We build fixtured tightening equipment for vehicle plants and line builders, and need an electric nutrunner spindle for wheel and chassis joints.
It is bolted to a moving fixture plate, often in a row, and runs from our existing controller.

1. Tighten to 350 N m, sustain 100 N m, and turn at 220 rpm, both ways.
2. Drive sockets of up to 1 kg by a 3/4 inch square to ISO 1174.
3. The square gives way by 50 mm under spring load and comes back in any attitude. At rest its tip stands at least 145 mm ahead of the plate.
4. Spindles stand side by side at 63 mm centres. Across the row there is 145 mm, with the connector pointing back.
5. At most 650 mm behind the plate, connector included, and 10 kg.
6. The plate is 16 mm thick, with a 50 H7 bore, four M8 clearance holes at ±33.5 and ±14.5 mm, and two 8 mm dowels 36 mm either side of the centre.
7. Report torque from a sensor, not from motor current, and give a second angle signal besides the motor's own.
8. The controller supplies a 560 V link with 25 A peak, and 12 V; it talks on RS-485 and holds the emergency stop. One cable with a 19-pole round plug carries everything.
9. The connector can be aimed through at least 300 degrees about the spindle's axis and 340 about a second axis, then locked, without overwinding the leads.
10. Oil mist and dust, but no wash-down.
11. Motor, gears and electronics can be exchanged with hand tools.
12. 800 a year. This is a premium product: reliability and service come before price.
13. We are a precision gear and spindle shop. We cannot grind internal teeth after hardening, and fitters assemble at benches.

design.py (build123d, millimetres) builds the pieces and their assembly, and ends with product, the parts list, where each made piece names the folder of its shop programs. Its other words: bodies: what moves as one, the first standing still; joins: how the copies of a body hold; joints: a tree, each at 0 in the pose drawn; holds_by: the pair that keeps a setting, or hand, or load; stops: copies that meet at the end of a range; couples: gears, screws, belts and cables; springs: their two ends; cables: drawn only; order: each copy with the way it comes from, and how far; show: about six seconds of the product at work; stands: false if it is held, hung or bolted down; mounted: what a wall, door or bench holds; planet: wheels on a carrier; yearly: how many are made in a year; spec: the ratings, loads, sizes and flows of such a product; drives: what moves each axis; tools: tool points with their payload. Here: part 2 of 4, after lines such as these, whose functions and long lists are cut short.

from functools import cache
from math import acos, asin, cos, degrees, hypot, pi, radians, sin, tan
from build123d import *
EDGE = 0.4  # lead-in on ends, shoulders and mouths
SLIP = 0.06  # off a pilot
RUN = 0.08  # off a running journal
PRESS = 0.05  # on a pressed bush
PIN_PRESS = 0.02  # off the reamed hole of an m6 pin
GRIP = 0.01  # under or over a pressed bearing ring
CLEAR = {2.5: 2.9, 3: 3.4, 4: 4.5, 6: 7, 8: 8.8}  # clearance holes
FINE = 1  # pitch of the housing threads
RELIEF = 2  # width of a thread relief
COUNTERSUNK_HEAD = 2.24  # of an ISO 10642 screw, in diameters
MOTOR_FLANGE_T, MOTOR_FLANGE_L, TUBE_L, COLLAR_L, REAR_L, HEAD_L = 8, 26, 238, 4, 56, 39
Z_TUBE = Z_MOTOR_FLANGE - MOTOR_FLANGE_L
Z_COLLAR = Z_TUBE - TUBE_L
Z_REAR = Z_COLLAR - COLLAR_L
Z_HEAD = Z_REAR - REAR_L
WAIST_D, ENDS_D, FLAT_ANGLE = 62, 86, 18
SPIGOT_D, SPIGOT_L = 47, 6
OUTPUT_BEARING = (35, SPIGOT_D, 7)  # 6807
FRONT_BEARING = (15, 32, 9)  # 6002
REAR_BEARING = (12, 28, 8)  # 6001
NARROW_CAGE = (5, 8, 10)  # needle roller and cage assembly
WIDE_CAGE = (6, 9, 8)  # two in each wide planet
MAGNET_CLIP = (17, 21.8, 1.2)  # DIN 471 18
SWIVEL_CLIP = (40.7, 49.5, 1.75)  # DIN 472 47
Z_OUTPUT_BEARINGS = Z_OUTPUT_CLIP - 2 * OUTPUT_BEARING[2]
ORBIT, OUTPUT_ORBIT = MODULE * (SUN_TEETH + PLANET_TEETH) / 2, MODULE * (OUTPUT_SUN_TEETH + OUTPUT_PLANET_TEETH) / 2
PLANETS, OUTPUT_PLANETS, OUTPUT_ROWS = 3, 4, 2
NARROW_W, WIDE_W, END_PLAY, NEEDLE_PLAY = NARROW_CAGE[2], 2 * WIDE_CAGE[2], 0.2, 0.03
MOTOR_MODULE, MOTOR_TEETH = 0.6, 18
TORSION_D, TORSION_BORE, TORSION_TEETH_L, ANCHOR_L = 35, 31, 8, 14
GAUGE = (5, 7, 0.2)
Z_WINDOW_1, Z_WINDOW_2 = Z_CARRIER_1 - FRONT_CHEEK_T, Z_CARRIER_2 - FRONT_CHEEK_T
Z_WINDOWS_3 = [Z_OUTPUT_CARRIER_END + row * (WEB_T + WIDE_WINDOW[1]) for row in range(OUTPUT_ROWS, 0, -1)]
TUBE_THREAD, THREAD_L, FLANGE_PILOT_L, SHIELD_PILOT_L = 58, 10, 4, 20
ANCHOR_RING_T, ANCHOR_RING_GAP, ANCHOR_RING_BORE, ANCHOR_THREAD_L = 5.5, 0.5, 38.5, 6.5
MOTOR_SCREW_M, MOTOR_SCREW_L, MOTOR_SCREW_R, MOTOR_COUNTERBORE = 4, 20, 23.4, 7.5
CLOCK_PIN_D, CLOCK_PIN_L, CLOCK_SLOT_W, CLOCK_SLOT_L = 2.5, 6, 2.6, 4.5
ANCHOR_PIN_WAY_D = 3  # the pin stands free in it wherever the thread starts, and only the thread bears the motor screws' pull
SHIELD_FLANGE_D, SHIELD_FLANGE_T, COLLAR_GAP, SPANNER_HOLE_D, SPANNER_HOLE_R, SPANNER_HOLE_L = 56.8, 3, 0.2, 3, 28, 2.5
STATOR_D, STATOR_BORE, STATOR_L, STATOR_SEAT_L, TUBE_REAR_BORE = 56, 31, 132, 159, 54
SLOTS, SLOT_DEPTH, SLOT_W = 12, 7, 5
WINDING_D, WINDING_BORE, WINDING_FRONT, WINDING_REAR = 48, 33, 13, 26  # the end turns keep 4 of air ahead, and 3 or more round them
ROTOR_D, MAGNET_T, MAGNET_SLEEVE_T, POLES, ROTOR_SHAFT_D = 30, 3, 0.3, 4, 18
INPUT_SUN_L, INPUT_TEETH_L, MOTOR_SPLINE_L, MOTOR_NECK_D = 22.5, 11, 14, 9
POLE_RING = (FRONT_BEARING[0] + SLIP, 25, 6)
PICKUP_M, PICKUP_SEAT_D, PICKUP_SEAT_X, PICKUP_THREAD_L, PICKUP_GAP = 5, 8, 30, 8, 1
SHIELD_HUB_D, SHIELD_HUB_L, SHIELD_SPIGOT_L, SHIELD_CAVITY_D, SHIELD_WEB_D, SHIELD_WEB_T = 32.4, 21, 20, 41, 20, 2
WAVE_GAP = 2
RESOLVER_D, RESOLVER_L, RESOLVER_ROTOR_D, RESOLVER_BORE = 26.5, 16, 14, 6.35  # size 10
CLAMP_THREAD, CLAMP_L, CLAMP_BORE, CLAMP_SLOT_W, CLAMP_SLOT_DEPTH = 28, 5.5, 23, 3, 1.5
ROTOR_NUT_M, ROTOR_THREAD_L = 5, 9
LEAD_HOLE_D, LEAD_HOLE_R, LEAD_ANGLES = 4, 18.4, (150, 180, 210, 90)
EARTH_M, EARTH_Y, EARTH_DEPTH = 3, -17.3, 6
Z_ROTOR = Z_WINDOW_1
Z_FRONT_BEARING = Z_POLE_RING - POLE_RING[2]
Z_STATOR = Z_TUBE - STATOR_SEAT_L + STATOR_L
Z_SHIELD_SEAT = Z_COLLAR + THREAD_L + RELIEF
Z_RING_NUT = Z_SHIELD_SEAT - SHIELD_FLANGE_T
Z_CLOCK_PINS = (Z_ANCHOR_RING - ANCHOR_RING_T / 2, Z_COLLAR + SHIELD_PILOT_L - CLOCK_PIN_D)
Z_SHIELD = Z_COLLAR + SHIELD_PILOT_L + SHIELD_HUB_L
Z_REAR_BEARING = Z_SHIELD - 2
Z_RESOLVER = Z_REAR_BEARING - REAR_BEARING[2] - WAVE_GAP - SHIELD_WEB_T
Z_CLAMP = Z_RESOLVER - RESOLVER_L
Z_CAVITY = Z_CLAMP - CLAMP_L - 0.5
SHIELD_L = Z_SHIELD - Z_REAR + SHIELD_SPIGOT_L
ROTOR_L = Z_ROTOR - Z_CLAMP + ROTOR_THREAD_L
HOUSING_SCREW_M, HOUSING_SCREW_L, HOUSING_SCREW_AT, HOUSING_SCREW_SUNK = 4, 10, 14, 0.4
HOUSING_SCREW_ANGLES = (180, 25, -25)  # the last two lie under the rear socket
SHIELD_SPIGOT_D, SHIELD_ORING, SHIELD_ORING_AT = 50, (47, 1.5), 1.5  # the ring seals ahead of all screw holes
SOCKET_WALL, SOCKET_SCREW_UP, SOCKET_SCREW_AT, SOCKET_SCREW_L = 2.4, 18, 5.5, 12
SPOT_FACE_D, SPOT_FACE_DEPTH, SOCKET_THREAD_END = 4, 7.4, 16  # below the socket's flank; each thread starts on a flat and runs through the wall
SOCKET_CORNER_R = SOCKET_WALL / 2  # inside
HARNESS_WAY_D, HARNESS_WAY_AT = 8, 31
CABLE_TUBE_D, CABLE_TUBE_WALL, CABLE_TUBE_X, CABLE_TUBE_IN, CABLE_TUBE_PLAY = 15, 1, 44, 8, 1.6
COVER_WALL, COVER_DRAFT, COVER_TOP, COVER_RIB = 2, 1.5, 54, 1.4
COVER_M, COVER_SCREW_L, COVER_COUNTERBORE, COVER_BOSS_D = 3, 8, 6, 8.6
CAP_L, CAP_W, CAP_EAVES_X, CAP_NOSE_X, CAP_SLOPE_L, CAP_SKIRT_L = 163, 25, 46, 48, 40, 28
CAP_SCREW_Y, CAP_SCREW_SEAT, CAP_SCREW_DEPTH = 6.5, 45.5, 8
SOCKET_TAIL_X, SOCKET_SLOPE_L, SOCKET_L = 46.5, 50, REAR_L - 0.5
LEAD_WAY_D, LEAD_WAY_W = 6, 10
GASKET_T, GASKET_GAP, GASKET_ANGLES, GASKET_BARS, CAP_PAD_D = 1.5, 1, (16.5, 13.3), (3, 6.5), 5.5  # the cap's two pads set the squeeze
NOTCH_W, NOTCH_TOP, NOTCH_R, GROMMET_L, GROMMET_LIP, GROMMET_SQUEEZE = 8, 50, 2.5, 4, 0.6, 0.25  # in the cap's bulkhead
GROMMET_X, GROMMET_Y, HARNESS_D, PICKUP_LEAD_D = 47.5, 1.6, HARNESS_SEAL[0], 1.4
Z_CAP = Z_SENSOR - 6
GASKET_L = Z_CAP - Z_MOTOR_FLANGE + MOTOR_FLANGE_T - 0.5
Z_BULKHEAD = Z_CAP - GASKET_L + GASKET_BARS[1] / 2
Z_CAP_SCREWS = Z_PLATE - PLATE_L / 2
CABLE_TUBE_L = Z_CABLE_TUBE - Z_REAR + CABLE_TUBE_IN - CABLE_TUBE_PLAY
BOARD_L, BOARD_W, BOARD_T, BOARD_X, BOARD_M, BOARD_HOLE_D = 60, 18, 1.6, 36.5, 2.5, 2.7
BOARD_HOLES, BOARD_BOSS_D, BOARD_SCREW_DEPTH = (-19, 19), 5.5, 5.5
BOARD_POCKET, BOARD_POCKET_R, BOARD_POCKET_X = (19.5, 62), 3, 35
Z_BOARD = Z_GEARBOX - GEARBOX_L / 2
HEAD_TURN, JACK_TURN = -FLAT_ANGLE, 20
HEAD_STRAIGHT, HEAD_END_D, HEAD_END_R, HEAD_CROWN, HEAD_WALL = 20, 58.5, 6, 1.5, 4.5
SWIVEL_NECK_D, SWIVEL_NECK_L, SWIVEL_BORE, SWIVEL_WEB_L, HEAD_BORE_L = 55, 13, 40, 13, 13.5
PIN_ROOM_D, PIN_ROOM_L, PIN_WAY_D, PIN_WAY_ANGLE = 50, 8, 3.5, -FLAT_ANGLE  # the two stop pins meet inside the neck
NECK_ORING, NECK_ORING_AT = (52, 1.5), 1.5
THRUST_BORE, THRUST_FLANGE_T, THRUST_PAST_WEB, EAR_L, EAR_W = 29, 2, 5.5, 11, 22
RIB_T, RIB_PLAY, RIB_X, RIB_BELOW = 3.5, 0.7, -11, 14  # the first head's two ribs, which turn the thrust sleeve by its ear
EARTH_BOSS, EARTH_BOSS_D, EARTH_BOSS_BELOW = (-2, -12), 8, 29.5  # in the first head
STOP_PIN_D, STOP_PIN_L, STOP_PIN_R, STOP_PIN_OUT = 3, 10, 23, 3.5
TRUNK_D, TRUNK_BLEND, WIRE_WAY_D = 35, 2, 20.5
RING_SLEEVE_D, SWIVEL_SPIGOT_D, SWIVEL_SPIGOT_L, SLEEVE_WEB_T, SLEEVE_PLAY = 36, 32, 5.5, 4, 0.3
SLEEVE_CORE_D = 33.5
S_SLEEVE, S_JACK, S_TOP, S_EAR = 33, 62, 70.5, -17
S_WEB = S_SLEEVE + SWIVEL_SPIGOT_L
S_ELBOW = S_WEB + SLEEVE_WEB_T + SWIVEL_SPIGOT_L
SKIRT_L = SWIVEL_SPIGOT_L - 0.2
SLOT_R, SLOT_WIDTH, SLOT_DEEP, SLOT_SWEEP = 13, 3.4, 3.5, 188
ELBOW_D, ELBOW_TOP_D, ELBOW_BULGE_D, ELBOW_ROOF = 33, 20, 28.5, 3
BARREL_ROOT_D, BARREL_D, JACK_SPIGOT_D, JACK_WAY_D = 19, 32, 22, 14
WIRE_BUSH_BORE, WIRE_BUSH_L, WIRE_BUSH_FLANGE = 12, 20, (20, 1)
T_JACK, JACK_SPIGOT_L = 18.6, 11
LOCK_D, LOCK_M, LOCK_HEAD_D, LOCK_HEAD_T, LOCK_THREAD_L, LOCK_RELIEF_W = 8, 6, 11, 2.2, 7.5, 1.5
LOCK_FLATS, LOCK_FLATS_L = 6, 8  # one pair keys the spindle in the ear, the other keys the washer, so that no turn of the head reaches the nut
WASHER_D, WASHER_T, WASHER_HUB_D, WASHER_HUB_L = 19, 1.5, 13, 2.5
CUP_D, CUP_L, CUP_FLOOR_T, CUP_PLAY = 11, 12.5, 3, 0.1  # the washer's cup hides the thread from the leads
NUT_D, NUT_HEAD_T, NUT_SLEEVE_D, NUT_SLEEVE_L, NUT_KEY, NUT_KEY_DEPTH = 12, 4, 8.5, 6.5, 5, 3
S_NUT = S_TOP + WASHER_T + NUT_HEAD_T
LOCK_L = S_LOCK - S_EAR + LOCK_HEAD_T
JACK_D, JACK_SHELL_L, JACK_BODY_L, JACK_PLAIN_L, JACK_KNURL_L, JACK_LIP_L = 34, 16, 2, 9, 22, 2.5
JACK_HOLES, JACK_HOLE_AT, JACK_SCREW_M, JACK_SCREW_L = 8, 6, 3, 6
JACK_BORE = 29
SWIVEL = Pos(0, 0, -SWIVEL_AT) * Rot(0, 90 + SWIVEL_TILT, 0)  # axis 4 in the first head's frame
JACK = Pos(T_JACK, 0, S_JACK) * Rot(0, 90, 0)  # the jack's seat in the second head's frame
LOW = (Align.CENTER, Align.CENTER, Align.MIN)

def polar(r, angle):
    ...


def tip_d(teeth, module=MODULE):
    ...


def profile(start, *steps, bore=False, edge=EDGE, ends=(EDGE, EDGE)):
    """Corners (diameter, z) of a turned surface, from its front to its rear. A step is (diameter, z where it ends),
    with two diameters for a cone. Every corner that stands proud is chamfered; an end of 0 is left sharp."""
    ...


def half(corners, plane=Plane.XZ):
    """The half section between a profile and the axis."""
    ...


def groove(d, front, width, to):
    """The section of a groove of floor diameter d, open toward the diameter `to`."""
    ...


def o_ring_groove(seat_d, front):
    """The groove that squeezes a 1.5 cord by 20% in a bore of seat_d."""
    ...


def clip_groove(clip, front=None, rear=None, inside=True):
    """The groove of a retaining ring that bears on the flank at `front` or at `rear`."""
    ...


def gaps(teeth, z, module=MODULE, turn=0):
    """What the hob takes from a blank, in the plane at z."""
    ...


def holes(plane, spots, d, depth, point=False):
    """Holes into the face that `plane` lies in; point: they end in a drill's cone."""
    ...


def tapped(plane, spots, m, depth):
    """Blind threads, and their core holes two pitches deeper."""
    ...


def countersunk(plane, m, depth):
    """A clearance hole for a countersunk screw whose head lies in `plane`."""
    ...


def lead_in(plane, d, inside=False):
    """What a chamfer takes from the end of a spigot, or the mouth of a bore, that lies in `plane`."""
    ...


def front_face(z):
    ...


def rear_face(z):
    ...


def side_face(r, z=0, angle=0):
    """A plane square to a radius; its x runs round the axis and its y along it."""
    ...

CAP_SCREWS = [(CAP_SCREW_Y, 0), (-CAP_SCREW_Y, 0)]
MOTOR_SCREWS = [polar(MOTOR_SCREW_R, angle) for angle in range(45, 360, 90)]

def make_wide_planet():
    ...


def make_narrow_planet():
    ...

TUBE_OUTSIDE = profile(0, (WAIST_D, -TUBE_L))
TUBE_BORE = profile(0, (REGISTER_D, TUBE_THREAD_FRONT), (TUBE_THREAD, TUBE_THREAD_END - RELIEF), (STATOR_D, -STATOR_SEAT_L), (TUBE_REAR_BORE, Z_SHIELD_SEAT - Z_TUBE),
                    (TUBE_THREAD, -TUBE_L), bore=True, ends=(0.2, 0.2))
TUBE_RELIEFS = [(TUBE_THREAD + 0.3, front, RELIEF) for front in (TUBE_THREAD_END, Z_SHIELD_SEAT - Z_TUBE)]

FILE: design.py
CLOCK_PIN_HOLE = CLOCK_PIN_D - PIN_PRESS
CLOCK_PIN_END = WAIST_D / 2 - CLOCK_PIN_L


def make_motor_tube():
    with BuildPart() as part:
        revolve(half(TUBE_OUTSIDE))
        revolve(half(TUBE_BORE), mode=Mode.SUBTRACT)
        for relief in TUBE_RELIEFS:
            revolve(groove(*relief, STATOR_D), mode=Mode.SUBTRACT)
        for z in Z_CLOCK_PINS:
            add(holes(side_face(WAIST_D / 2, z - Z_TUBE), [(0, 0)], CLOCK_PIN_HOLE, CLOCK_PIN_L), mode=Mode.SUBTRACT)
    return part.part


ANCHOR_RING_OUTSIDE = profile(0, (TUBE_THREAD, -ANCHOR_RING_T), ends=(0.6, 0.6))
ANCHOR_RING_INSIDE = profile(0, (ANCHOR_RING_BORE, -ANCHOR_RING_T), bore=True)
ANCHOR_PIN_WAYS = [side_face(TUBE_THREAD / 2, -ANCHOR_RING_T / 2, angle) for angle in range(0, 360, 90)]
ANCHOR_PIN_DEPTH = TUBE_THREAD / 2 - CLOCK_PIN_END + 1


def make_anchor_ring():
    """It is screwed into the tube until one of its four radial holes takes the clocking pin."""
    with BuildPart() as part:
        revolve(half(ANCHOR_RING_OUTSIDE))
        revolve(half(ANCHOR_RING_INSIDE), mode=Mode.SUBTRACT)
        add(holes(front_face(0), MOTOR_SCREWS, MOTOR_SCREW_M, ANCHOR_RING_T), mode=Mode.SUBTRACT)
        for plane in ANCHOR_PIN_WAYS:
            add(holes(plane, [(0, 0)], ANCHOR_PIN_WAY_D, ANCHOR_PIN_DEPTH, point=True), mode=Mode.SUBTRACT)
    return part.part


ROTOR_OUTSIDE = profile(0, (tip_d(MOTOR_TEETH, MOTOR_MODULE), -INPUT_SUN_L),
                        (FRONT_BEARING[0] + GRIP, Z_FRONT_BEARING - FRONT_BEARING[2] - Z_ROTOR), (ROTOR_SHAFT_D, Z_SHIELD + 4 - Z_ROTOR),
                        (REAR_BEARING[0] + 3, Z_REAR_BEARING - Z_ROTOR), (REAR_BEARING[0] + GRIP, Z_RESOLVER - Z_ROTOR),
                        (RESOLVER_BORE - 0.02, Z_CLAMP + 0.5 - Z_ROTOR), (ROTOR_NUT_M, -ROTOR_L), edge=0.25)
ROTOR_NECK = (MOTOR_NECK_D, -MOTOR_SPLINE_L, INPUT_SUN_L - MOTOR_SPLINE_L)
ROTOR_CLIP_GROOVE = clip_groove(MAGNET_CLIP, front=Z_STATOR - STATOR_L - Z_ROTOR, inside=False)
ROTOR_RELIEF = (ROTOR_NUT_M - 1.1, Z_CLAMP + 0.5 - Z_ROTOR, 1.3)


def make_rotor_shaft():
    with BuildPart() as part:
        revolve(half(ROTOR_OUTSIDE))
        revolve(groove(*ROTOR_NECK, FRONT_BEARING[0]), mode=Mode.SUBTRACT)
        revolve(groove(*ROTOR_CLIP_GROOVE, ROTOR_D), mode=Mode.SUBTRACT)
        revolve(groove(*ROTOR_RELIEF, RESOLVER_BORE), mode=Mode.SUBTRACT)
        extrude(gaps(MOTOR_TEETH, 0, MOTOR_MODULE), -MOTOR_SPLINE_L, mode=Mode.SUBTRACT)
    return part.part


SHIELD_FLOOR = Z_CAVITY - Z_SHIELD
SHIELD_OUTSIDE = profile(0, (SHIELD_HUB_D, -SHIELD_HUB_L), (TUBE_REAR_BORE - SLIP, Z_SHIELD_SEAT - Z_SHIELD), (SHIELD_FLANGE_D, Z_RING_NUT - Z_SHIELD),
                         (SHIELD_SPIGOT_D - SLIP, -SHIELD_L), edge=0.3)
SHIELD_BORE = profile(0, (REAR_BEARING[1], Z_RESOLVER + SHIELD_WEB_T - Z_SHIELD), (SHIELD_WEB_D, Z_RESOLVER - Z_SHIELD), (RESOLVER_D, Z_CLAMP + 0.5 - Z_SHIELD),
                      (CLAMP_THREAD, SHIELD_FLOOR), (SHIELD_CAVITY_D, -SHIELD_L), bore=True, edge=0.3)
SHIELD_CLAMP_RELIEF = (CLAMP_THREAD + 0.3, Z_CLAMP + 0.5 - Z_SHIELD, RELIEF)
SHIELD_SEAL = o_ring_groove(SHIELD_SPIGOT_D, Z_REAR - SHIELD_ORING_AT - Z_SHIELD)
LEAD_HOLES = [polar(LEAD_HOLE_R, angle) for angle in LEAD_ANGLES]


def make_bearing_shield():
    with BuildPart() as part:
        revolve(half(SHIELD_OUTSIDE))
        revolve(half(SHIELD_BORE), mode=Mode.SUBTRACT)
        revolve(groove(*SHIELD_CLAMP_RELIEF, RESOLVER_D), mode=Mode.SUBTRACT)
        revolve(groove(*SHIELD_SEAL, SHIELD_SPIGOT_D), mode=Mode.SUBTRACT)
        with BuildSketch(front_face(-SHIELD_HUB_L)):
            SlotCenterPoint((WAIST_D / 2, 0), (CLOCK_PIN_END, 0), CLOCK_SLOT_W)
        extrude(amount=-CLOCK_SLOT_L, mode=Mode.SUBTRACT)
        for angle in HOUSING_SCREW_ANGLES:
            add(holes(side_face(SHIELD_SPIGOT_D / 2, Z_REAR - HOUSING_SCREW_AT - Z_SHIELD, angle), [(0, 0)], HOUSING_SCREW_M, SHIELD_SPIGOT_D / 4), mode=Mode.SUBTRACT)
        add(holes(front_face(-SHIELD_HUB_L), LEAD_HOLES, LEAD_HOLE_D, -SHIELD_HUB_L - SHIELD_FLOOR), mode=Mode.SUBTRACT)
        add(tapped(rear_face(SHIELD_FLOOR), [(0, -EARTH_Y)], EARTH_M, EARTH_DEPTH), mode=Mode.SUBTRACT)
    return part.part


NUT_COLLAR = Z_COLLAR - COLLAR_GAP - Z_RING_NUT
RING_NUT_L = Z_RING_NUT - Z_REAR - COLLAR_GAP
RING_NUT_OUTSIDE = profile(0, (TUBE_THREAD, NUT_COLLAR), (WAIST_D, -RING_NUT_L), ends=(0.6, EDGE))
RING_NUT_INSIDE = profile(0, (SHIELD_SPIGOT_D + 0.2, -RING_NUT_L), bore=True)
RING_NUT_RELIEF = (TUBE_THREAD - 1.5 * FINE, NUT_COLLAR + RELIEF, RELIEF)
SPANNER_HOLES = [polar(SPANNER_HOLE_R, angle) for angle in range(0, 360, 90)]


def make_ring_nut():
    """It draws the shield's flange onto the tube's shoulder; its collar stays clear of tube and rear housing."""
    with BuildPart() as part:
        revolve(half(RING_NUT_OUTSIDE))
        revolve(half(RING_NUT_INSIDE), mode=Mode.SUBTRACT)
        revolve(groove(*RING_NUT_RELIEF, TUBE_THREAD), mode=Mode.SUBTRACT)
        add(holes(rear_face(-RING_NUT_L), SPANNER_HOLES, SPANNER_HOLE_D, SPANNER_HOLE_L, point=True), mode=Mode.SUBTRACT)
    return part.part


CLAMP_OUTSIDE = profile(0, (CLAMP_THREAD, -CLAMP_L), ends=(0.6, 0.6))
CLAMP_INSIDE = profile(0, (CLAMP_BORE, -CLAMP_L), bore=True, ends=(0.3, 0.3))


def make_clamp_ring():
    with BuildPart() as part:
        revolve(half(CLAMP_OUTSIDE))
        revolve(half(CLAMP_INSIDE), mode=Mode.SUBTRACT)
        with BuildSketch(front_face(-CLAMP_L)):
            Rectangle(CLAMP_SLOT_W, 2 * CLAMP_THREAD)
        extrude(amount=CLAMP_SLOT_DEPTH, mode=Mode.SUBTRACT)
    return part.part


# ---------------------------------------------------------------- rear housing, cable tube, caps and board
REAR_END = -REAR_L - SWIVEL_NECK_L
WEB_END = REAR_END + PIN_ROOM_L
REAR_OUTSIDE = profile(0, (WAIST_D, -REAR_L), (SWIVEL_NECK_D - SLIP, REAR_END))
REAR_BORE = profile(0, (SHIELD_SPIGOT_D, -SHIELD_SPIGOT_L), (SPIGOT_D, WEB_END + SWIVEL_WEB_L), (SWIVEL_BORE, WEB_END), (PIN_ROOM_D, REAR_END), bore=True, ends=(1, EDGE))
REAR_CLIP_GROOVE = clip_groove(SWIVEL_CLIP, rear=WEB_END + SWIVEL_WEB_L + THRUST_FLANGE_T + 0.1)
NECK_SEAL = o_ring_groove(SWIVEL_NECK_D, -REAR_L - NECK_ORING_AT)
PIN_WAY = side_face(SWIVEL_NECK_D / 2, WEB_END - STOP_PIN_D / 2 - EDGE, PIN_WAY_ANGLE)  # the radial stop pin is pressed in through it
HOUSING_SCREW_SEATS = [side_face(WAIST_D / 2 - HOUSING_SCREW_SUNK, -HOUSING_SCREW_AT, angle) for angle in HOUSING_SCREW_ANGLES]
SOCKET_CROWN_R = COVER_TOP - CABLE_TUBE_X
FLANK_ANGLE = degrees(acos((WAIST_D / 2 - SOCKET_CROWN_R) / CABLE_TUBE_X))  # where the socket's flanks leave the round housing
REBATE_R = WAIST_D / 2 - SOCKET_WALL
STOP_PIN_HOLE = STOP_PIN_D - PIN_PRESS
AXIAL_PIN_HOLE = STOP_PIN_L - STOP_PIN_OUT + 1


def rebates(z):
    """The two flats that the rear socket's flanks lie in, as a section at z."""
    with BuildSketch(front_face(z)) as sketch:
        for side in (1, -1):
            with Locations(Rot(0, 0, side * FLANK_ANGLE) * Pos(REBATE_R, 0)):
                Rectangle(2 * SOCKET_WALL, WAIST_D / 4, align=(Align.MIN, Align.MAX if side > 0 else Align.MIN))
    return sketch.sketch


def flank_screws(z):
    """The planes of the socket's two screws, in its flanks."""
    return [Plane(side_face(WAIST_D / 2, z, side * FLANK_ANGLE).location * Pos(-side * SOCKET_SCREW_UP, 0)) for side in (1, -1)]


def make_rear_housing():
    with BuildPart() as part:
        revolve(half(REAR_OUTSIDE))
        revolve(half(REAR_BORE), mode=Mode.SUBTRACT)
        revolve(groove(*REAR_CLIP_GROOVE, SWIVEL_BORE), mode=Mode.SUBTRACT)
        extrude(rebates(0), REAR_L, dir=(0, 0, -1), mode=Mode.SUBTRACT)
        revolve(groove(*NECK_SEAL, SWIVEL_NECK_D), mode=Mode.SUBTRACT)
        add(holes(side_face(WAIST_D / 2, -HARNESS_WAY_AT), [(0, 0)], HARNESS_WAY_D, WAIST_D / 2), mode=Mode.SUBTRACT)
        for plane in flank_screws(-SOCKET_SCREW_AT):
            for d, depth in ((SPOT_FACE_D, SPOT_FACE_DEPTH), (COVER_M, SOCKET_THREAD_END)):
                add(holes(plane, [(0, 0)], d, depth), mode=Mode.SUBTRACT)
        add([countersunk(plane, HOUSING_SCREW_M, HOUSING_SCREW_L) for plane in HOUSING_SCREW_SEATS], mode=Mode.SUBTRACT)
        add(holes(PIN_WAY, [(0, 0)], PIN_WAY_D, STOP_PIN_L), mode=Mode.SUBTRACT)
        add(holes(rear_face(WEB_END), [(-STOP_PIN_R, 0)], STOP_PIN_HOLE, AXIAL_PIN_HOLE, point=True), mode=Mode.SUBTRACT)
    return part.part


CABLE_TUBE_OUTSIDE = profile(0, (CABLE_TUBE_D, -CABLE_TUBE_L), ends=(0.3, 0.3))
CABLE_TUBE_BORE = profile(0, (CABLE_TUBE_D - 2 * CABLE_TUBE_WALL, -CABLE_TUBE_L), bore=True)


def make_cable_tube():
    with BuildPart() as part:
        revolve(half(CABLE_TUBE_OUTSIDE))
        revolve(half(CABLE_TUBE_BORE), mode=Mode.SUBTRACT)
    return part.part


LEAN = tan(radians(COVER_DRAFT))
COVER_FLOOR = 10  # the covers' bodies start below their seats
CABLE_TUBE_HOLE = CABLE_TUBE_D + 0.2
TUBE_WAY_L, SOCKET_WAY_L = COVER_WALL + 1, COVER_WALL + 1 + SOCKET_CORNER_R  # the tube's hole runs through the end wall and its inside corner


def cover_side(length, low_x, slope_l, inset, way, feet):
    """A cover seen from the side, from its sloping end at z = 0 along `way`: a top that curves down to low_x, and ends that lean in from their feet."""
    top, sag = COVER_TOP + 0.3 - inset, COVER_TOP + 0.3 - low_x
    with BuildSketch(Plane.XZ) as sketch:
        with BuildLine():
            foot, far_foot = feet
            low = (low_x - inset, way * (inset + (low_x - inset - foot) * LEAN))
            high = (top, way * slope_l)
            far = [(x, way * (length - inset - (x - far_foot) * LEAN)) for x in (top, COVER_FLOOR)]
            Polyline(high, *far, (COVER_FLOOR, way * (inset + (COVER_FLOOR - foot) * LEAN)), low)
            ThreePointArc(low, (top - sag / 4, (low[1] + high[1]) / 2), high)
        make_face()
    return sketch.sketch


def cap_body(inset=0):
    """The front cap's outside, or with an inset the room in it."""
    eaves = CAP_W / 2 - inset
    with BuildPart() as part:
        with BuildSketch() as section:
            with BuildLine():
                foot = eaves + (CAP_EAVES_X - COVER_FLOOR) * LEAN
                shoulder = CAP_EAVES_X - inset / 4
                Polyline((shoulder, eaves), (COVER_FLOOR, foot), (COVER_FLOOR, -foot), (shoulder, -eaves))
                ThreePointArc((shoulder, eaves), (COVER_TOP - inset, 0), (shoulder, -eaves))
            make_face()
            fillet(section.vertices().group_by(Axis.X)[1], 4 - inset)
        extrude(amount=-CAP_L)
        extrude(cover_side(CAP_L, CAP_NOSE_X, CAP_SLOPE_L, inset, -1, (ENDS_D / 2 - 2, WAIST_D / 2 - 2)), CAP_W, both=True, mode=Mode.INTERSECT)
    return part.part


CAP_BOSSES = [(y, Z_CAP_SCREWS - Z_CAP) for y, _ in CAP_SCREWS]
CAP_SEAT_D = ENDS_D + 2 * GASKET_GAP


def cap_seat():
    """What the front cap sits on: the gasket, the stack's rounded end under its two pads, and behind it the motor."""
    step = CAP_SKIRT_L - CAP_L
    with BuildPart() as part:
        revolve(half([(CAP_SEAT_D, CAP_L), (CAP_SEAT_D, step), (WAIST_D + 1, step - 1), (WAIST_D + 1, -2 * CAP_L)]))
        add(holes(side_face(CAP_SEAT_D / 2), CAP_BOSSES, CAP_PAD_D, CAP_PAD_D), mode=Mode.SUBTRACT)
        revolve(half([(ENDS_D, 0), (ENDS_D, step)]))
    return part.part


def bosses(spots, seat, foot):
    """Screw bosses, drafted toward their feet."""
    return [side_face(foot).location * Pos(*spot) * Solid.make_cone(COVER_BOSS_D / 2 - (seat - foot) * LEAN, COVER_BOSS_D / 2 + (COVER_TOP - seat) * LEAN, COVER_TOP - foot) for spot in spots]


def screw_ways(spots, seat, foot):
    """Drafted counterbores with their clearance holes."""
    wide = COVER_COUNTERBORE + 2 * (COVER_TOP + 1 - seat) * LEAN
    way = Solid.make_cone(COVER_COUNTERBORE / 2, wide / 2, COVER_TOP + 1 - seat) + Solid.make_cylinder(CLEAR[COVER_M] / 2, seat - foot, rear_face(0))
    return [side_face(seat).location * Pos(*spot) * way for spot in spots]


def tube_stop(z, way, foot):
    """The drafted rib that the cable tube ends on, with a notch for the harness; it stands behind z along `way`."""
    with BuildPart() as part:
        with BuildSketch(Plane.XZ):
            Polygon((foot, z + way * 0.2), (foot, z + way * (COVER_RIB - 0.2)), (COVER_TOP, z + way * (COVER_RIB + 0.1)), (COVER_TOP, z - way * 0.1), align=None)
        extrude(amount=CAP_W, both=True)
        with BuildSketch(front_face(z)):
            with Locations((CABLE_TUBE_X, 0)):
                Circle(LEAD_WAY_W / 2)
            Polygon((CABLE_TUBE_X + 0.5, LEAD_WAY_W / 2 - 0.03), (foot - 1, LEAD_WAY_W / 2 + 0.3), (foot - 1, -LEAD_WAY_W / 2 - 0.3), (CABLE_TUBE_X + 0.5, 0.03 - LEAD_WAY_W / 2), align=None)
        extrude(amount=2 * COVER_RIB, both=True, mode=Mode.SUBTRACT)
    return part.part


def tube_way(z, way, depth=TUBE_WAY_L):
    """The cable tube's hole through the end wall at z, which is entered along `way`."""
    return Solid.make_cylinder(CABLE_TUBE_HOLE / 2, depth + 12, Plane((CABLE_TUBE_X, 0, z - way * 12), z_dir=(0, 0, way)))


def notch(z, grown=0):
    """The way of the two leads through the bulkhead, open toward the gasket."""
    with BuildSketch(front_face(z)) as sketch:
        with Locations((NOTCH_TOP + grown, 0)):
            Trapezoid(NOTCH_W + 2 * grown + 1, NOTCH_TOP + grown - ENDS_D / 2 + 2, 87, rotation=-90, align=(Align.CENTER, Align.MAX))
        fillet(sketch.vertices().group_by(Axis.X)[-1], NOTCH_R + grown)
    return sketch.sketch


def bulkhead():
    """The drafted wall that shuts the board's room behind it."""
    foot, z = ENDS_D / 2 - 2, Z_BULKHEAD - Z_CAP
    with BuildPart() as part:
        with BuildSketch(Plane.XZ):
            with Locations((COVER_TOP, z)):
                Trapezoid(COVER_RIB + 0.2, COVER_TOP - foot, 89, rotation=90, align=(Align.CENTER, Align.MIN))
        extrude(amount=CAP_W, both=True)
        extrude(notch(z), COVER_RIB, both=True, mode=Mode.SUBTRACT)
    return part.part


def cap_room():
    with BuildPart() as part:
        add(cap_body(COVER_WALL))
        add(bosses(CAP_BOSSES, CAP_SCREW_SEAT, ENDS_D / 2 - 4), mode=Mode.SUBTRACT)
        add([tube_stop(CABLE_TUBE_IN - CAP_L, 1, CABLE_TUBE_X - 4), bulkhead()], mode=Mode.SUBTRACT)
    return part.part


def make_front_cap():
    with BuildPart() as part:
        add(cap_body())
        add([cap_room(), cap_seat(), tube_way(-CAP_L, 1)], mode=Mode.SUBTRACT)
        add(screw_ways(CAP_BOSSES, CAP_SCREW_SEAT, ENDS_D / 2 - 4), mode=Mode.SUBTRACT)
    return part.part


def make_cap_gasket():
    """A flat frame of closed-cell foam, as it lies on the stack's rounded end before the cap squeezes it."""
    (outer, inner), (front, rear) = GASKET_ANGLES, GASKET_BARS
    with BuildPart() as part:
        for angle, start, length, mode in ((outer, 0, GASKET_L, Mode.ADD), (inner, -front, GASKET_L - front - rear, Mode.SUBTRACT)):
            with BuildSketch(Plane.XZ.rotated((0, 0, -angle))):
                with Locations((ENDS_D / 2, start)):
                    Rectangle(GASKET_T, length, align=(Align.MIN, Align.MAX))
            revolve(revolution_arc=2 * angle, mode=mode)
    return part.part


SOCKET_FOOT = polar(WAIST_D / 2, FLANK_ANGLE)
SOCKET_RIB_FOOT = 24  # the rib stands on the housing, and with the end wall bears the two screws


def socket_body(inset=0):
    """The rear socket's outside, or with an inset the room in it. Its origin lies in its rear end."""
    x, y = polar(SOCKET_CROWN_R - inset, FLANK_ANGLE)
    x += CABLE_TUBE_X
    foot = y + (x - COVER_FLOOR) / tan(radians(FLANK_ANGLE))
    with BuildPart() as part:
        with BuildSketch():
            with BuildLine():
                Polyline((x, y), (COVER_FLOOR, foot), (COVER_FLOOR, -foot), (x, -y))
                ThreePointArc((x, y), (COVER_TOP - inset, 0), (x, -y))
            make_face()
        extrude(amount=SOCKET_L)
        extrude(cover_side(SOCKET_L, SOCKET_TAIL_X, SOCKET_SLOPE_L, min(inset, COVER_WALL), 1, (SOCKET_FOOT[0],) * 2), WAIST_D, both=True, mode=Mode.INTERSECT)
    return part.part


def socket_seat(reach=WAIST_D):
    """What the rear socket sits on: the housing with its rebates, and all that lies below them."""
    with BuildPart() as part:
        with BuildSketch(front_face(-reach)):
            with BuildLine():
                step, corner = polar(REBATE_R, FLANK_ANGLE), polar(WAIST_D / 2, FLANK_ANGLE - degrees(acos(2 * REBATE_R / WAIST_D)))
                rim = polar(WAIST_D / 2 + 1, FLANK_ANGLE)
                Polyline(corner, step, rim, (rim[0], reach), (-reach, reach), (-reach, 0))
                mirror(about=Plane.XZ)
                ThreePointArc(corner, (WAIST_D / 2, 0), (corner[0], -corner[1]))
            make_face()
        extrude(amount=SOCKET_L + 2 * reach)
    return part.part


def socket_room():
    with BuildPart() as part:
        add(socket_body(SOCKET_WALL))
        mouth = part.faces().sort_by(Axis.X)[0].edges()
        fillet([edge for edge in part.edges() - part.edges().filter_by(Axis.Z) if edge not in mouth], SOCKET_CORNER_R)
        add(tube_stop(SOCKET_L - CABLE_TUBE_IN, -1, SOCKET_RIB_FOOT), mode=Mode.SUBTRACT)
    return part.part


def make_rear_socket():
    with BuildPart() as part:
        add(socket_body())
        add([socket_room(), socket_seat(), tube_way(SOCKET_L, -1, SOCKET_WAY_L)], mode=Mode.SUBTRACT)
        add([countersunk(plane, COVER_M, 2 * SOCKET_WALL) for plane in flank_screws(SOCKET_L - SOCKET_SCREW_AT)], mode=Mode.SUBTRACT)
    return part.part


def make_sensor_board():
    """Its x runs toward the rear of the spindle."""
    with BuildPart() as part:
        with BuildSketch():
            RectangleRounded(BOARD_L, BOARD_W, BOARD_POCKET_R)
            with Locations(*[(at, 0) for at in BOARD_HOLES]):
                Circle(BOARD_HOLE_D / 2, mode=Mode.SUBTRACT)
        extrude(amount=BOARD_T)
    return part.part


# ---------------------------------------------------------------- swivel
Z_THRUST = Z_REAR + WEB_END + SWIVEL_WEB_L + THRUST_FLANGE_T
THRUST_RING_L = THRUST_FLANGE_T + SWIVEL_WEB_L + THRUST_PAST_WEB
THRUST_OUTSIDE = profile(0, (SPIGOT_D - 0.4, -THRUST_FLANGE_T), (SWIVEL_BORE - RUN, -THRUST_RING_L - EAR_L))
THRUST_INSIDE = profile(0, (THRUST_BORE, -THRUST_RING_L - EAR_L), bore=True, ends=(1, EDGE))
RADIAL_PIN_AT = -THRUST_FLANGE_T - SWIVEL_WEB_L - STOP_PIN_D / 2 - EDGE
FORK_SEAT_D, FORK_W, FORK_END = LOCK_HEAD_D + 0.4, LOCK_FLATS + 0.2, -2.4
EAR_SEAT = Plane(Pos(0, 0, Z_HEAD - Z_THRUST) * SWIVEL * Pos(0, 0, S_EAR))


def make_thrust_sleeve():
    """Its ear is a fork, open to the rear; the spindle's head lies in a round pocket, which keeps the swivel on while the nut is slack."""
    with BuildPart() as part:
        revolve(half(THRUST_OUTSIDE))
        revolve(half(THRUST_INSIDE), mode=Mode.SUBTRACT)
        with BuildSketch(front_face(-THRUST_RING_L)):
            Circle(SWIVEL_BORE)
            Rectangle(SWIVEL_BORE, EAR_W, align=(Align.MAX, Align.CENTER), mode=Mode.SUBTRACT)
        extrude(amount=-EAR_L, mode=Mode.SUBTRACT)
        with BuildSketch(EAR_SEAT):
            Circle(FORK_SEAT_D / 2)
        extrude(amount=-LOCK_HEAD_D, mode=Mode.SUBTRACT)
        with BuildSketch(EAR_SEAT):
            SlotCenterPoint((2 * EAR_L, 0), (FORK_END, 0), FORK_W)
        extrude(amount=LOCK_D, both=True, mode=Mode.SUBTRACT)
        add(holes(side_face(SWIVEL_BORE / 2, RADIAL_PIN_AT), [(0, 0)], STOP_PIN_HOLE, SWIVEL_BORE / 2), mode=Mode.SUBTRACT)
    return part.part


def stop_slot(plane):
    """The arc in a head's end face that the sleeve's pin runs in."""
    with BuildSketch(plane) as sketch:
        with BuildLine(mode=Mode.PRIVATE) as arc:
            CenterArc((0, 0), SLOT_R, 180 - SLOT_SWEEP / 2, SLOT_SWEEP)
        SlotArc(arc.line.edge(), SLOT_WIDTH)
    return sketch.sketch


def first_head_body(stock=0):
    """The first head's outside: a cup with a crowned end, and the trunk that leaves it along axis 4."""
    with BuildPart() as part:
        with BuildSketch(Plane.XZ) as section:
            with BuildLine():
                corner = (HEAD_END_D / 2, HEAD_CROWN - HEAD_L)
                Polyline((0, -HEAD_L), (0, stock), (WAIST_D / 2, stock), (WAIST_D / 2, -HEAD_STRAIGHT), corner, close=True)
            make_face()
            fillet(section.vertices().sort_by_distance((*corner, 0))[0], HEAD_END_R)
        revolve()
        with BuildSketch(Plane(SWIVEL * Pos(0, 0, S_SLEEVE / 2))):
            Circle(TRUNK_D / 2)
        extrude(amount=S_WEB + stock - S_SLEEVE / 2)
        fillet([edge for edge in part.edges() if edge.geom_type == GeomType.BSPLINE], TRUNK_BLEND)
    return part.part


def first_head_room():
    """The cored hollow of the cup."""
    d = SWIVEL_NECK_D - 1.6
    with BuildPart() as part:
        with BuildSketch(Plane.XZ) as section:
            corner = (d / 2 - (HEAD_L - HEAD_WALL) * tan(radians(2.5)), HEAD_WALL - HEAD_L)
            Polygon((0, corner[1]), corner, (d / 2, 2), (0, 2), align=None)
            fillet(section.vertices().sort_by_distance((*corner, 0))[0], 3)
        revolve()
        with BuildSketch(rear_face(-RIB_BELOW)):
            with Locations(*[(RIB_X, side * (EAR_W / 2 + RIB_PLAY + RIB_T / 2)) for side in (1, -1)]):
                Rectangle(WAIST_D / 2, RIB_T, align=(Align.MAX, Align.CENTER))
        extrude(amount=HEAD_L, taper=-1, mode=Mode.SUBTRACT)
        with BuildSketch(front_face(-EARTH_BOSS_BELOW)):
            with Locations(EARTH_BOSS):
                Circle(EARTH_BOSS_D / 2)
        extrude(amount=-HEAD_L, taper=-3, mode=Mode.SUBTRACT)
    return part.part

def make_first_head():
    with BuildPart() as part:
        add(first_head_body())
        add(first_head_room(), mode=Mode.SUBTRACT)
        revolve(half(profile(0, (SWIVEL_NECK_D, -HEAD_BORE_L), bore=True, ends=(EDGE, 0))), mode=Mode.SUBTRACT)
        add(tapped(front_face(-EARTH_BOSS_BELOW), [EARTH_BOSS], EARTH_M, EARTH_DEPTH), mode=Mode.SUBTRACT)
        end = Plane(SWIVEL * Pos(0, 0, S_WEB))
        with BuildSketch(end):
            Circle(TRUNK_D / 2 + 1)
            Circle(SWIVEL_SPIGOT_D / 2, mode=Mode.SUBTRACT)
        extrude(amount=-SWIVEL_SPIGOT_L, mode=Mode.SUBTRACT)
        add(holes(end, [(0, 0)], WIRE_WAY_D, S_WEB - 10), mode=Mode.SUBTRACT)
        extrude(stop_slot(end), -SLOT_DEEP, mode=Mode.SUBTRACT)
        add([lead_in(end, SWIVEL_SPIGOT_D), lead_in(end, WIRE_WAY_D, inside=True)], mode=Mode.SUBTRACT)
    return part.part


SLEEVE_MOUTH = SWIVEL_SPIGOT_D + SLEEVE_PLAY
SLEEVE_HALF = SLEEVE_WEB_T / 2 + SKIRT_L
SLEEVE_DRAFT = 2 * SKIRT_L * tan(radians(1))
SWIVEL_SLEEVE_OUTSIDE = [(RING_SLEEVE_D, SLEEVE_HALF), (RING_SLEEVE_D + 2.5 * SLEEVE_DRAFT, -SLEEVE_HALF)]


def sleeve_socket(way):
    return [(SLEEVE_MOUTH + SLEEVE_DRAFT, way * SLEEVE_HALF), (SLEEVE_MOUTH, way * SLEEVE_WEB_T / 2)]


CORE_OUTSIDE = profile(SLEEVE_WEB_T / 2, (SLEEVE_CORE_D, -SLEEVE_WEB_T / 2), ends=(0, 0))
CORE_BORE = profile(SLEEVE_WEB_T / 2, (WIRE_WAY_D, -SLEEVE_WEB_T / 2), bore=True)


def make_sleeve_core():
    """The steel web of the intermediate sleeve: it carries the clamp, the stop pin and the earth path."""
    with BuildPart() as part:
        revolve(half(CORE_OUTSIDE))
        revolve(half(CORE_BORE), mode=Mode.SUBTRACT)
        add(holes(front_face(SLEEVE_WEB_T / 2), [(-SLOT_R, 0)], STOP_PIN_HOLE, SLEEVE_WEB_T), mode=Mode.SUBTRACT)
    return part.part


def make_intermediate_sleeve():
    """Its origin lies in the middle of its core."""
    with BuildPart() as part:
        revolve(half(SWIVEL_SLEEVE_OUTSIDE))
        for corners in (sleeve_socket(1), sleeve_socket(-1), CORE_OUTSIDE):
            revolve(half(corners), mode=Mode.SUBTRACT)
    return part.part


S_ELBOW_END = S_WEB + SLEEVE_WEB_T
JACK_GROOVE = (JACK_SPIGOT_D - 1.4, JACK_HOLE_AT + 1.75, 3.5)


def second_head_body(stock=0):
    """The second head's outside, in the frame of axis 4: a dome, and the barrel that widens toward the jack."""
    with BuildPart() as part:
        with BuildSketch(Plane.XZ):
            with BuildLine():
                foot, top, spigot = (ELBOW_D / 2, S_ELBOW), (ELBOW_TOP_D / 2, S_TOP), SWIVEL_SPIGOT_D / 2 + stock
                Polyline(top, (ELBOW_TOP_D / 2 - 1 - stock, S_TOP + stock + 0.2), (0, S_TOP + stock + 0.6), (0, S_ELBOW_END - stock), (spigot, S_ELBOW_END - stock), (spigot, S_ELBOW - stock), foot)
                ThreePointArc(foot, (ELBOW_BULGE_D / 2, (S_ELBOW + S_TOP) / 2), top)
            make_face()
        revolve()
        spigot = JACK_SPIGOT_D + 2 * stock
        barrel = [(spigot, JACK_SPIGOT_L + stock), (spigot, stock), (BARREL_D, stock * 0.7), (BARREL_D, -1), (BARREL_ROOT_D, 2 - T_JACK)]
        revolve(half(barrel, Plane(JACK * Plane.XZ.location)), Axis((0, 0, S_JACK), (1, 0, 0)))
    return part.part


def second_head_room():
    """The cored hollow along axis 4."""
    with BuildPart() as part:
        roof = S_TOP - ELBOW_ROOF
        revolve(half([(WIRE_WAY_D - 5, roof), (WIRE_WAY_D - 1.2, roof - 3.5), (WIRE_WAY_D + 0.2, S_ELBOW_END - 2)]))
    return part.part


def make_second_head():
    with BuildPart() as part:
        add(second_head_body())
        add(second_head_room(), mode=Mode.SUBTRACT)
        with BuildSketch(front_face(S_ELBOW)):
            Circle(ELBOW_D)
            Circle(SWIVEL_SPIGOT_D / 2, mode=Mode.SUBTRACT)
        extrude(amount=-SWIVEL_SPIGOT_L, mode=Mode.SUBTRACT)
        extrude(stop_slot(front_face(S_ELBOW_END)), SLOT_DEEP, mode=Mode.SUBTRACT)
        add(holes(front_face(S_NUT), [(0, 0)], ELBOW_TOP_D + 1, S_NUT - S_TOP), mode=Mode.SUBTRACT)
        add(holes(front_face(S_TOP), [(0, 0)], WASHER_HUB_D, 2 * ELBOW_ROOF), mode=Mode.SUBTRACT)
        add(holes(Plane(JACK).offset(JACK_SPIGOT_L), [(0, 0)], JACK_WAY_D, T_JACK + JACK_SPIGOT_L - 4), mode=Mode.SUBTRACT)
        revolve(JACK * groove(*JACK_GROOVE, JACK_SPIGOT_D + 1), Axis((0, 0, S_JACK), (1, 0, 0)), mode=Mode.SUBTRACT)
        mouth = Plane(JACK).offset(JACK_SPIGOT_L)
        add([lead_in(rear_face(S_ELBOW_END), SWIVEL_SPIGOT_D), lead_in(mouth, JACK_SPIGOT_D), lead_in(mouth, JACK_WAY_D, inside=True)], mode=Mode.SUBTRACT)
    return part.part


LOCK_OUTSIDE = profile(0, (LOCK_M, -LOCK_THREAD_L), (LOCK_D, LOCK_HEAD_T - LOCK_L), (LOCK_HEAD_D, -LOCK_L), edge=0.3, ends=(0.6, 0.8))
LOCK_RELIEF = (LOCK_M - 1.4, LOCK_RELIEF_W - LOCK_THREAD_L, LOCK_RELIEF_W)
LOCK_FLATS_FROM = (LOCK_HEAD_T - LOCK_L, -LOCK_THREAD_L - LOCK_FLATS_L)


def make_lock_spindle():
    with BuildPart() as part:
        revolve(half(LOCK_OUTSIDE))
        revolve(groove(*LOCK_RELIEF, LOCK_D), mode=Mode.SUBTRACT)
        with BuildSketch(*[front_face(z) for z in LOCK_FLATS_FROM]):
            Circle(LOCK_D)
            Rectangle(2 * LOCK_D, LOCK_FLATS, mode=Mode.SUBTRACT)
        extrude(amount=LOCK_FLATS_L, mode=Mode.SUBTRACT)
    return part.part


WASHER_OUTSIDE = profile(0, (WASHER_D, -WASHER_T), (WASHER_HUB_D - 0.1, -WASHER_T - WASHER_HUB_L), (CUP_D, -CUP_L), ends=(1, 0.6))
WASHER_BORE = profile(0, (NUT_SLEEVE_D + 0.2, CUP_FLOOR_T - CUP_L), bore=True, ends=(EDGE, 0))


def make_lock_washer():
    with BuildPart() as part:
        revolve(half(WASHER_OUTSIDE))
        revolve(half(WASHER_BORE), mode=Mode.SUBTRACT)
        with BuildSketch():
            Circle((LOCK_D + CUP_PLAY) / 2)
            Rectangle(CUP_D, LOCK_FLATS + CUP_PLAY, mode=Mode.INTERSECT)
        extrude(amount=-CUP_L, mode=Mode.SUBTRACT)
    return part.part


NUT_L = NUT_HEAD_T + NUT_SLEEVE_L
NUT_OUTSIDE = profile(0, (NUT_D, -NUT_HEAD_T), (NUT_SLEEVE_D, -NUT_L))
NUT_FLUTES, NUT_FLUTE_D = 20, 1  # the straight knurl, as milled flutes


def make_lock_nut():
    with BuildPart() as part:
        revolve(half(NUT_OUTSIDE))
        add(holes(rear_face(-NUT_L), [(0, 0)], LOCK_M, NUT_L - NUT_KEY_DEPTH), mode=Mode.SUBTRACT)
        with BuildSketch():
            RegularPolygon(NUT_KEY / 2 + 0.03, 6, major_radius=False)
        extrude(amount=-NUT_KEY_DEPTH, mode=Mode.SUBTRACT)
        with BuildSketch():
            with PolarLocations(NUT_D / 2 + 0.1, NUT_FLUTES):
                Circle(NUT_FLUTE_D / 2)
        extrude(amount=-NUT_HEAD_T, mode=Mode.SUBTRACT)
    return part.part


# ---------------------------------------------------------------- bought parts
def ring(bore, outside, width, edge=0):
    """A plain ring that stands on z = 0."""
    with BuildPart() as part:
        revolve(half(profile(width, (outside, 0), ends=(edge, edge))))
        revolve(half(profile(width, (bore, 0), bore=True, ends=(edge, edge))), mode=Mode.SUBTRACT)
    return part.part


def ball_track(bore, outside, width, play):
    """The section that the balls sweep."""
    with BuildSketch(Plane.XZ) as sketch:
        with Locations(((bore + outside) / 4, width / 2)):
            Circle(0.14 * (outside - bore) + play)
    return sketch.sketch


def make_inner_ring(bore, outside, width):
    with BuildPart() as part:
        add(ring(bore, bore + 0.32 * (outside - bore), width, 0.3))
        revolve(ball_track(bore, outside, width, 0.03), mode=Mode.SUBTRACT)
    return part.part


def make_outer_ring(bore, outside, width):
    with BuildPart() as part:
        add(ring(outside - 0.32 * (outside - bore), outside, width, 0.3))
        with Locations((0, 0, 0.3)):
            add(ring(bore + 0.32 * (outside - bore) + 0.06, outside - 0.2 * (outside - bore), width - 0.6))
        revolve(ball_track(bore, outside, width, 0))
    return part.part


def make_needles(bore, outside, width):
    with BuildPart() as part:
        with Locations((0, 0, 0.1)):
            add(ring(bore + NEEDLE_PLAY, outside, width - 0.2))
    return part.part


def make_clip(bore, outside, width):
    with BuildPart() as part:
        add(ring(bore, outside, width))
        with BuildSketch():
            Rectangle(outside, bore / 6, align=(Align.MIN, Align.CENTER))
        extrude(amount=width, mode=Mode.SUBTRACT)
    return part.part


def make_spring_pin(bore, d, length):
    """Drawn a little larger than its holes: it presses."""
    return make_clip(bore, d + PIN_PRESS, length)


def make_seal(bore, outside, width):
    with BuildPart() as part:
        with BuildSketch(Plane.XZ):
            r, s = bore / 2, outside / 2
            Polygon((r + 1, 0), (s, 0), (s, width), (s - 1.2, width), (s - 1.2, 1.5), (r + 1.8, 1.5), (r + 1.2, width), (r - 0.15, width - 0.6), (r + 0.5, width / 2), align=None)
        revolve()
    return part.part


def make_o_ring(bore, cord):
    with BuildPart() as part:
        Torus((bore + cord) / 2, cord / 2)
    return part.part


def make_wave_washer():
    """It is 3 high when free, and presses with about 65 N; drawn just over its gap"""
    r, high, thick = REAR_BEARING[1] / 2, WAVE_GAP + 0.2, 0.3
    with BuildPart() as part:
        with BuildSketch(Plane.XZ):
            with BuildLine():
                for z in (0, thick):
                    ThreePointArc((-r, z), (0, z + high - thick), (r, z))
                for x in (-r, r):
                    Line((x, 0), (x, thick))
            make_face()
        extrude(amount=r, both=True)
        add(ring(2 * r - 4.8, 2 * r - 0.4, high), mode=Mode.INTERSECT)
    return part.part


def make_cap_screw(m, length):
    head, key = {2.5: (4.5, 2), 3: (5.5, 2.5), 4: (7, 3), 6: (10, 5), 8: (13, 6)}[m]
    with BuildPart() as part:
        revolve(half(profile(m, (head, 0), (m, -length), edge=0, ends=(m / 10, m / 10))))
        with BuildSketch(front_face(m)):
            RegularPolygon(key / 2, 6, major_radius=False)
        extrude(amount=-0.55 * m, mode=Mode.SUBTRACT)
    return part.part


def make_countersunk_screw(m, length):
    head, key = COUNTERSUNK_HEAD * m, {3: 2, 4: 2.5}[m]
    with BuildPart() as part:
        revolve(half([(head, 0), (m, (m - head) / 2), (m, m / 10 - length), (0.8 * m, -length)]))
        with BuildSketch():
            RegularPolygon(key / 2, 6, major_radius=False)
        extrude(amount=-0.4 * m, mode=Mode.SUBTRACT)
    return part.part


def make_set_screw(m, length):
    with BuildPart() as part:
        revolve(half(profile(0, (m, -length), ends=(0, 0.12 * m))))
        with BuildSketch():
            RegularPolygon(m / 4, 6, major_radius=False)
        extrude(amount=-0.7 * m, mode=Mode.SUBTRACT)
    return part.part


def make_pin(d, length):
    with BuildPart() as part:
        revolve(half(profile(length, (d, 0), ends=(d / 10, d / 10))))
    return part.part


def make_rotor_nut():
    with BuildPart() as part:
        with BuildSketch():
            RegularPolygon(4, 6, major_radius=False)
            Circle(ROTOR_NUT_M / 2, mode=Mode.SUBTRACT)
        extrude(amount=4.7)
        with Locations((0, 0, 4.7)):
            add(ring(ROTOR_NUT_M, 7.5, 1.5))
    return part.part


def stator_slots():
    with BuildSketch() as sketch:
        with PolarLocations(STATOR_BORE / 2 + 1.2 + SLOT_DEPTH / 2, SLOTS):
            RectangleRounded(SLOT_DEPTH, SLOT_W, 1)
    return sketch.sketch


def make_stator_core():
    with BuildPart() as part:
        with BuildSketch():
            Circle((STATOR_D - RUN) / 2)
            Circle(STATOR_BORE / 2, mode=Mode.SUBTRACT)
            add(stator_slots(), mode=Mode.SUBTRACT)
        extrude(amount=-STATOR_L)
    return part.part


def make_stator_winding():
    with BuildPart() as part:
        extrude(stator_slots(), -STATOR_L)
        with Locations((0, 0, 0)):
            add(ring(WINDING_BORE, WINDING_D, WINDING_FRONT))
        with Locations((0, 0, -STATOR_L - WINDING_REAR)):
            add(ring(WINDING_BORE, WINDING_D, WINDING_REAR))
        fillet([edge for face in part.faces().sort_by(Axis.Z)[:: len(part.faces()) - 1] for edge in face.edges()], 3)
    return part.part


MAGNET_D = ROTOR_D - 2 * MAGNET_SLEEVE_T


def make_magnet():
    with BuildPart() as part:
        with BuildSketch(Plane.XZ):
            with Locations((MAGNET_D / 2, 0)):
                Rectangle(MAGNET_T, STATOR_L, align=(Align.MAX, Align.MIN))
        revolve(revolution_arc=360 / POLES - 10)
    return part.part


def make_strain_gauge():
    with BuildPart() as part:
        add(ring(TORSION_D, TORSION_D + 2 * GAUGE[2], GAUGE[1]))
        Box(TORSION_D, GAUGE[0], GAUGE[1], align=(Align.MIN, Align.CENTER, Align.MIN), mode=Mode.INTERSECT)
    return part.part


PICKUP_HEAD_T = 3


def make_pickup():
    with BuildPart() as part:
        revolve(half(profile(0, (PICKUP_M, -PICKUP_THREAD_L), (PICKUP_M - 1, POLE_RING[1] / 2 + PICKUP_GAP - PICKUP_SEAT_X), ends=(0, 0.3))))
        with BuildSketch():
            RegularPolygon(3, 6, major_radius=False)
        extrude(amount=PICKUP_HEAD_T)
    return part.part


PLUG_L, LUG_T, LUG_BARREL_X, LUG_BARREL_L, EARTH_WASHER = 20, 0.6, 5.6, 7, (3.2, 6, 0.4)


def make_plug(d):
    """A mated pair of round keyed plugs; the jack's half passes the wire bush and both heads."""
    with BuildPart() as part:
        revolve(half(profile(0, (d - 1, -PLUG_L / 4), (d, -3 * PLUG_L / 4), (d - 1, -PLUG_L))))
    return part.part


def make_bulkhead_grommet():
    """It is slit to go over its two leads, and is drawn a little larger than its notch: it presses."""
    with BuildPart() as part:
        extrude(notch(0, GROMMET_LIP), GROMMET_L / 2, both=True)
        with BuildSketch():
            add(notch(0, 2 * GROMMET_LIP))
            add(notch(0, GROMMET_SQUEEZE), mode=Mode.SUBTRACT)
        extrude(amount=COVER_RIB / 2, both=True, mode=Mode.SUBTRACT)
        Cylinder(CAP_SEAT_D / 2, GROMMET_L, mode=Mode.SUBTRACT)
        for d, side in ((HARNESS_D, 1), (PICKUP_LEAD_D, -1)):
            add(holes(front_face(GROMMET_L / 2), [(GROMMET_X, side * GROMMET_Y)], d, GROMMET_L), mode=Mode.SUBTRACT)
    return part.part


def make_earth_lug():
    with BuildPart() as part:
        add(ring(3.2, 5.6, LUG_T))
        with Locations((4.6, 0, 0)):
            Box(4, 2.6, LUG_T, align=LOW)
        with Locations((LUG_BARREL_X, 0, 0)):
            Cylinder(1.5, LUG_BARREL_L, align=LOW)
    return part.part


def make_wire_bush():
    """Its flange lies on z = 0."""
    flange, thick = WIRE_BUSH_FLANGE
    with BuildPart() as part:
        revolve(half(profile(thick, (flange, 0), (JACK_WAY_D + PRESS, thick - WIRE_BUSH_L), edge=0, ends=(0, EDGE))))
        revolve(half(profile(thick, (WIRE_BUSH_BORE, thick - WIRE_BUSH_L), bore=True)), mode=Mode.SUBTRACT)
    return part.part


JACK_L = JACK_SHELL_L + JACK_BODY_L + JACK_PLAIN_L + JACK_KNURL_L + JACK_LIP_L
JACK_INSERT_AT, JACK_INSERT_L, JACK_PIN_L = 20, 12, 8
JACK_COLLAR_D, JACK_COLLAR_AT = 30.4, JACK_L - 9  # keeps the coupling ring on the shell


def make_jack_shell():
    with BuildPart() as part:
        revolve(half(profile(JACK_L - 6, (JACK_COLLAR_D, JACK_COLLAR_AT), (JACK_BORE - 0.2, JACK_SHELL_L + JACK_BODY_L), (JACK_D - 3, JACK_SHELL_L), (JACK_D, 0), edge=0.6, ends=(EDGE, 1.5))))
        revolve(half(profile(JACK_L - 6, (JACK_BORE - 3.5, JACK_INSERT_AT + JACK_INSERT_L), (JACK_SPIGOT_D + SLIP, 0), bore=True)), mode=Mode.SUBTRACT)
        for k in range(JACK_HOLES):
            add(holes(side_face(JACK_D / 2, JACK_HOLE_AT, 360 * k / JACK_HOLES), [(0, 0)], JACK_SCREW_M, JACK_D / 4), mode=Mode.SUBTRACT)
    return part.part


def make_jack_ring():
    """The coupling ring, with its diamond knurl."""
    start, around, rows = JACK_SHELL_L + JACK_BODY_L + JACK_PLAIN_L, 60, 12
    with BuildPart() as part:
        stars = [[(*polar(JACK_D / 2 - 0.1 - 0.6 * ((k + row) % 2), 360 * k / around), start + JACK_KNURL_L * row / rows) for k in range(around)] for row in range(rows + 1)]
        add(Solid.make_loft([Wire.make_polygon(star) for star in stars], ruled=True))
        revolve(half(profile(start, (JACK_D, start - JACK_PLAIN_L), ends=(0, 1))))
        revolve(half(profile(JACK_L, (JACK_D, JACK_L - JACK_LIP_L), ends=(0.6, 0))))
        revolve(half(profile(JACK_L, (JACK_COLLAR_D + 0.2, JACK_COLLAR_AT - 0.1), (JACK_BORE, start - JACK_PLAIN_L), bore=True)), mode=Mode.SUBTRACT)
    return part.part


def make_jack_insert():
    """Nineteen pins, deep in the shell; the sockets are on the controller's cable, which is the live side."""
    with BuildPart() as part:
        with BuildSketch(front_face(JACK_INSERT_AT)):
            Circle((JACK_SPIGOT_D + SLIP) / 2)
        extrude(amount=JACK_INSERT_L)
        with BuildSketch(front_face(JACK_INSERT_AT + JACK_INSERT_L)):
            with PolarLocations(3.8, 4, 45):
                Circle(1)
            with PolarLocations(8.6, 15):
                Circle(0.5)
        extrude(amount=JACK_PIN_L)
    return part.part


LYING = Location(Plane((0, 0, WAIST_D / 2), x_dir=(-cos(radians(FLAT_ANGLE)), 0, sin(radians(FLAT_ANGLE))), z_dir=(0, 1, 0)))
FLIP = Rot(180, 0, 0)


def at(z, turn=0):
    return LYING * Pos(0, 0, z) * Rot(0, 0, turn)


def beside(r, z, angle=0, y=0):
    return LYING * side_face(r, z, angle).location * Pos(y, 0, 0)


def orbit(z, count=PLANETS, r=ORBIT):
    return [at(z, 360 * k / count) * Pos(r, 0, 0) for k in range(count)]


HEAD = at(Z_HEAD, HEAD_TURN)
AXIS_4 = HEAD * SWIVEL
ELBOW = AXIS_4 * Rot(0, 0, JACK_TURN)
JACK_SEAT = ELBOW * JACK
BOARD = beside(BOARD_X, Z_BOARD) * Rot(0, 0, -90)
JACK_SCREWS = [JACK_SEAT * side_face(JACK_GROOVE[0] / 2 + JACK_SCREW_L, JACK_HOLE_AT, angle).location for angle in range(45, 360, 90)]
HOUSING_SCREWS = [at(Z_REAR) * plane.location for plane in HOUSING_SCREW_SEATS]
SOCKET_SCREWS = [LYING * plane.location for plane in flank_screws(Z_REAR - SOCKET_SCREW_AT)]
WIDE_PLANETS = [place for z in Z_WINDOWS_3 for place in orbit(z - END_PLAY, OUTPUT_PLANETS, OUTPUT_ORBIT)]
NARROW_PLANETS = [place for z in (Z_WINDOW_1, Z_WINDOW_2) for place in orbit(z - END_PLAY)]
Z_PLUGS, MOTOR_PLUG_X, SIGNAL_PLUG_Y, MOTOR_PLUG_D, SIGNAL_PLUG_D = Z_REAR - 17, -10, 8, 10, 9
EARTHS = [at(Z_CAVITY) * Pos(0, EARTH_Y, 0) * FLIP, HEAD * Pos(*EARTH_BOSS, -EARTH_BOSS_BELOW)]

if __name__ == "__main__":
    wide_planet, narrow_planet, wide_needles, narrow_needles = make_wide_planet(), make_narrow_planet(), make_needles(*WIDE_CAGE), make_needles(*NARROW_CAGE)
    output_inner, output_outer = make_inner_ring(*OUTPUT_BEARING), make_outer_ring(*OUTPUT_BEARING)
    output_bearings = [at(Z_OUTPUT_BEARINGS + k * OUTPUT_BEARING[2]) for k in (1, 0)]
    front_bearing, rear_bearing = at(Z_FRONT_BEARING - FRONT_BEARING[2]), at(Z_REAR_BEARING - REAR_BEARING[2])
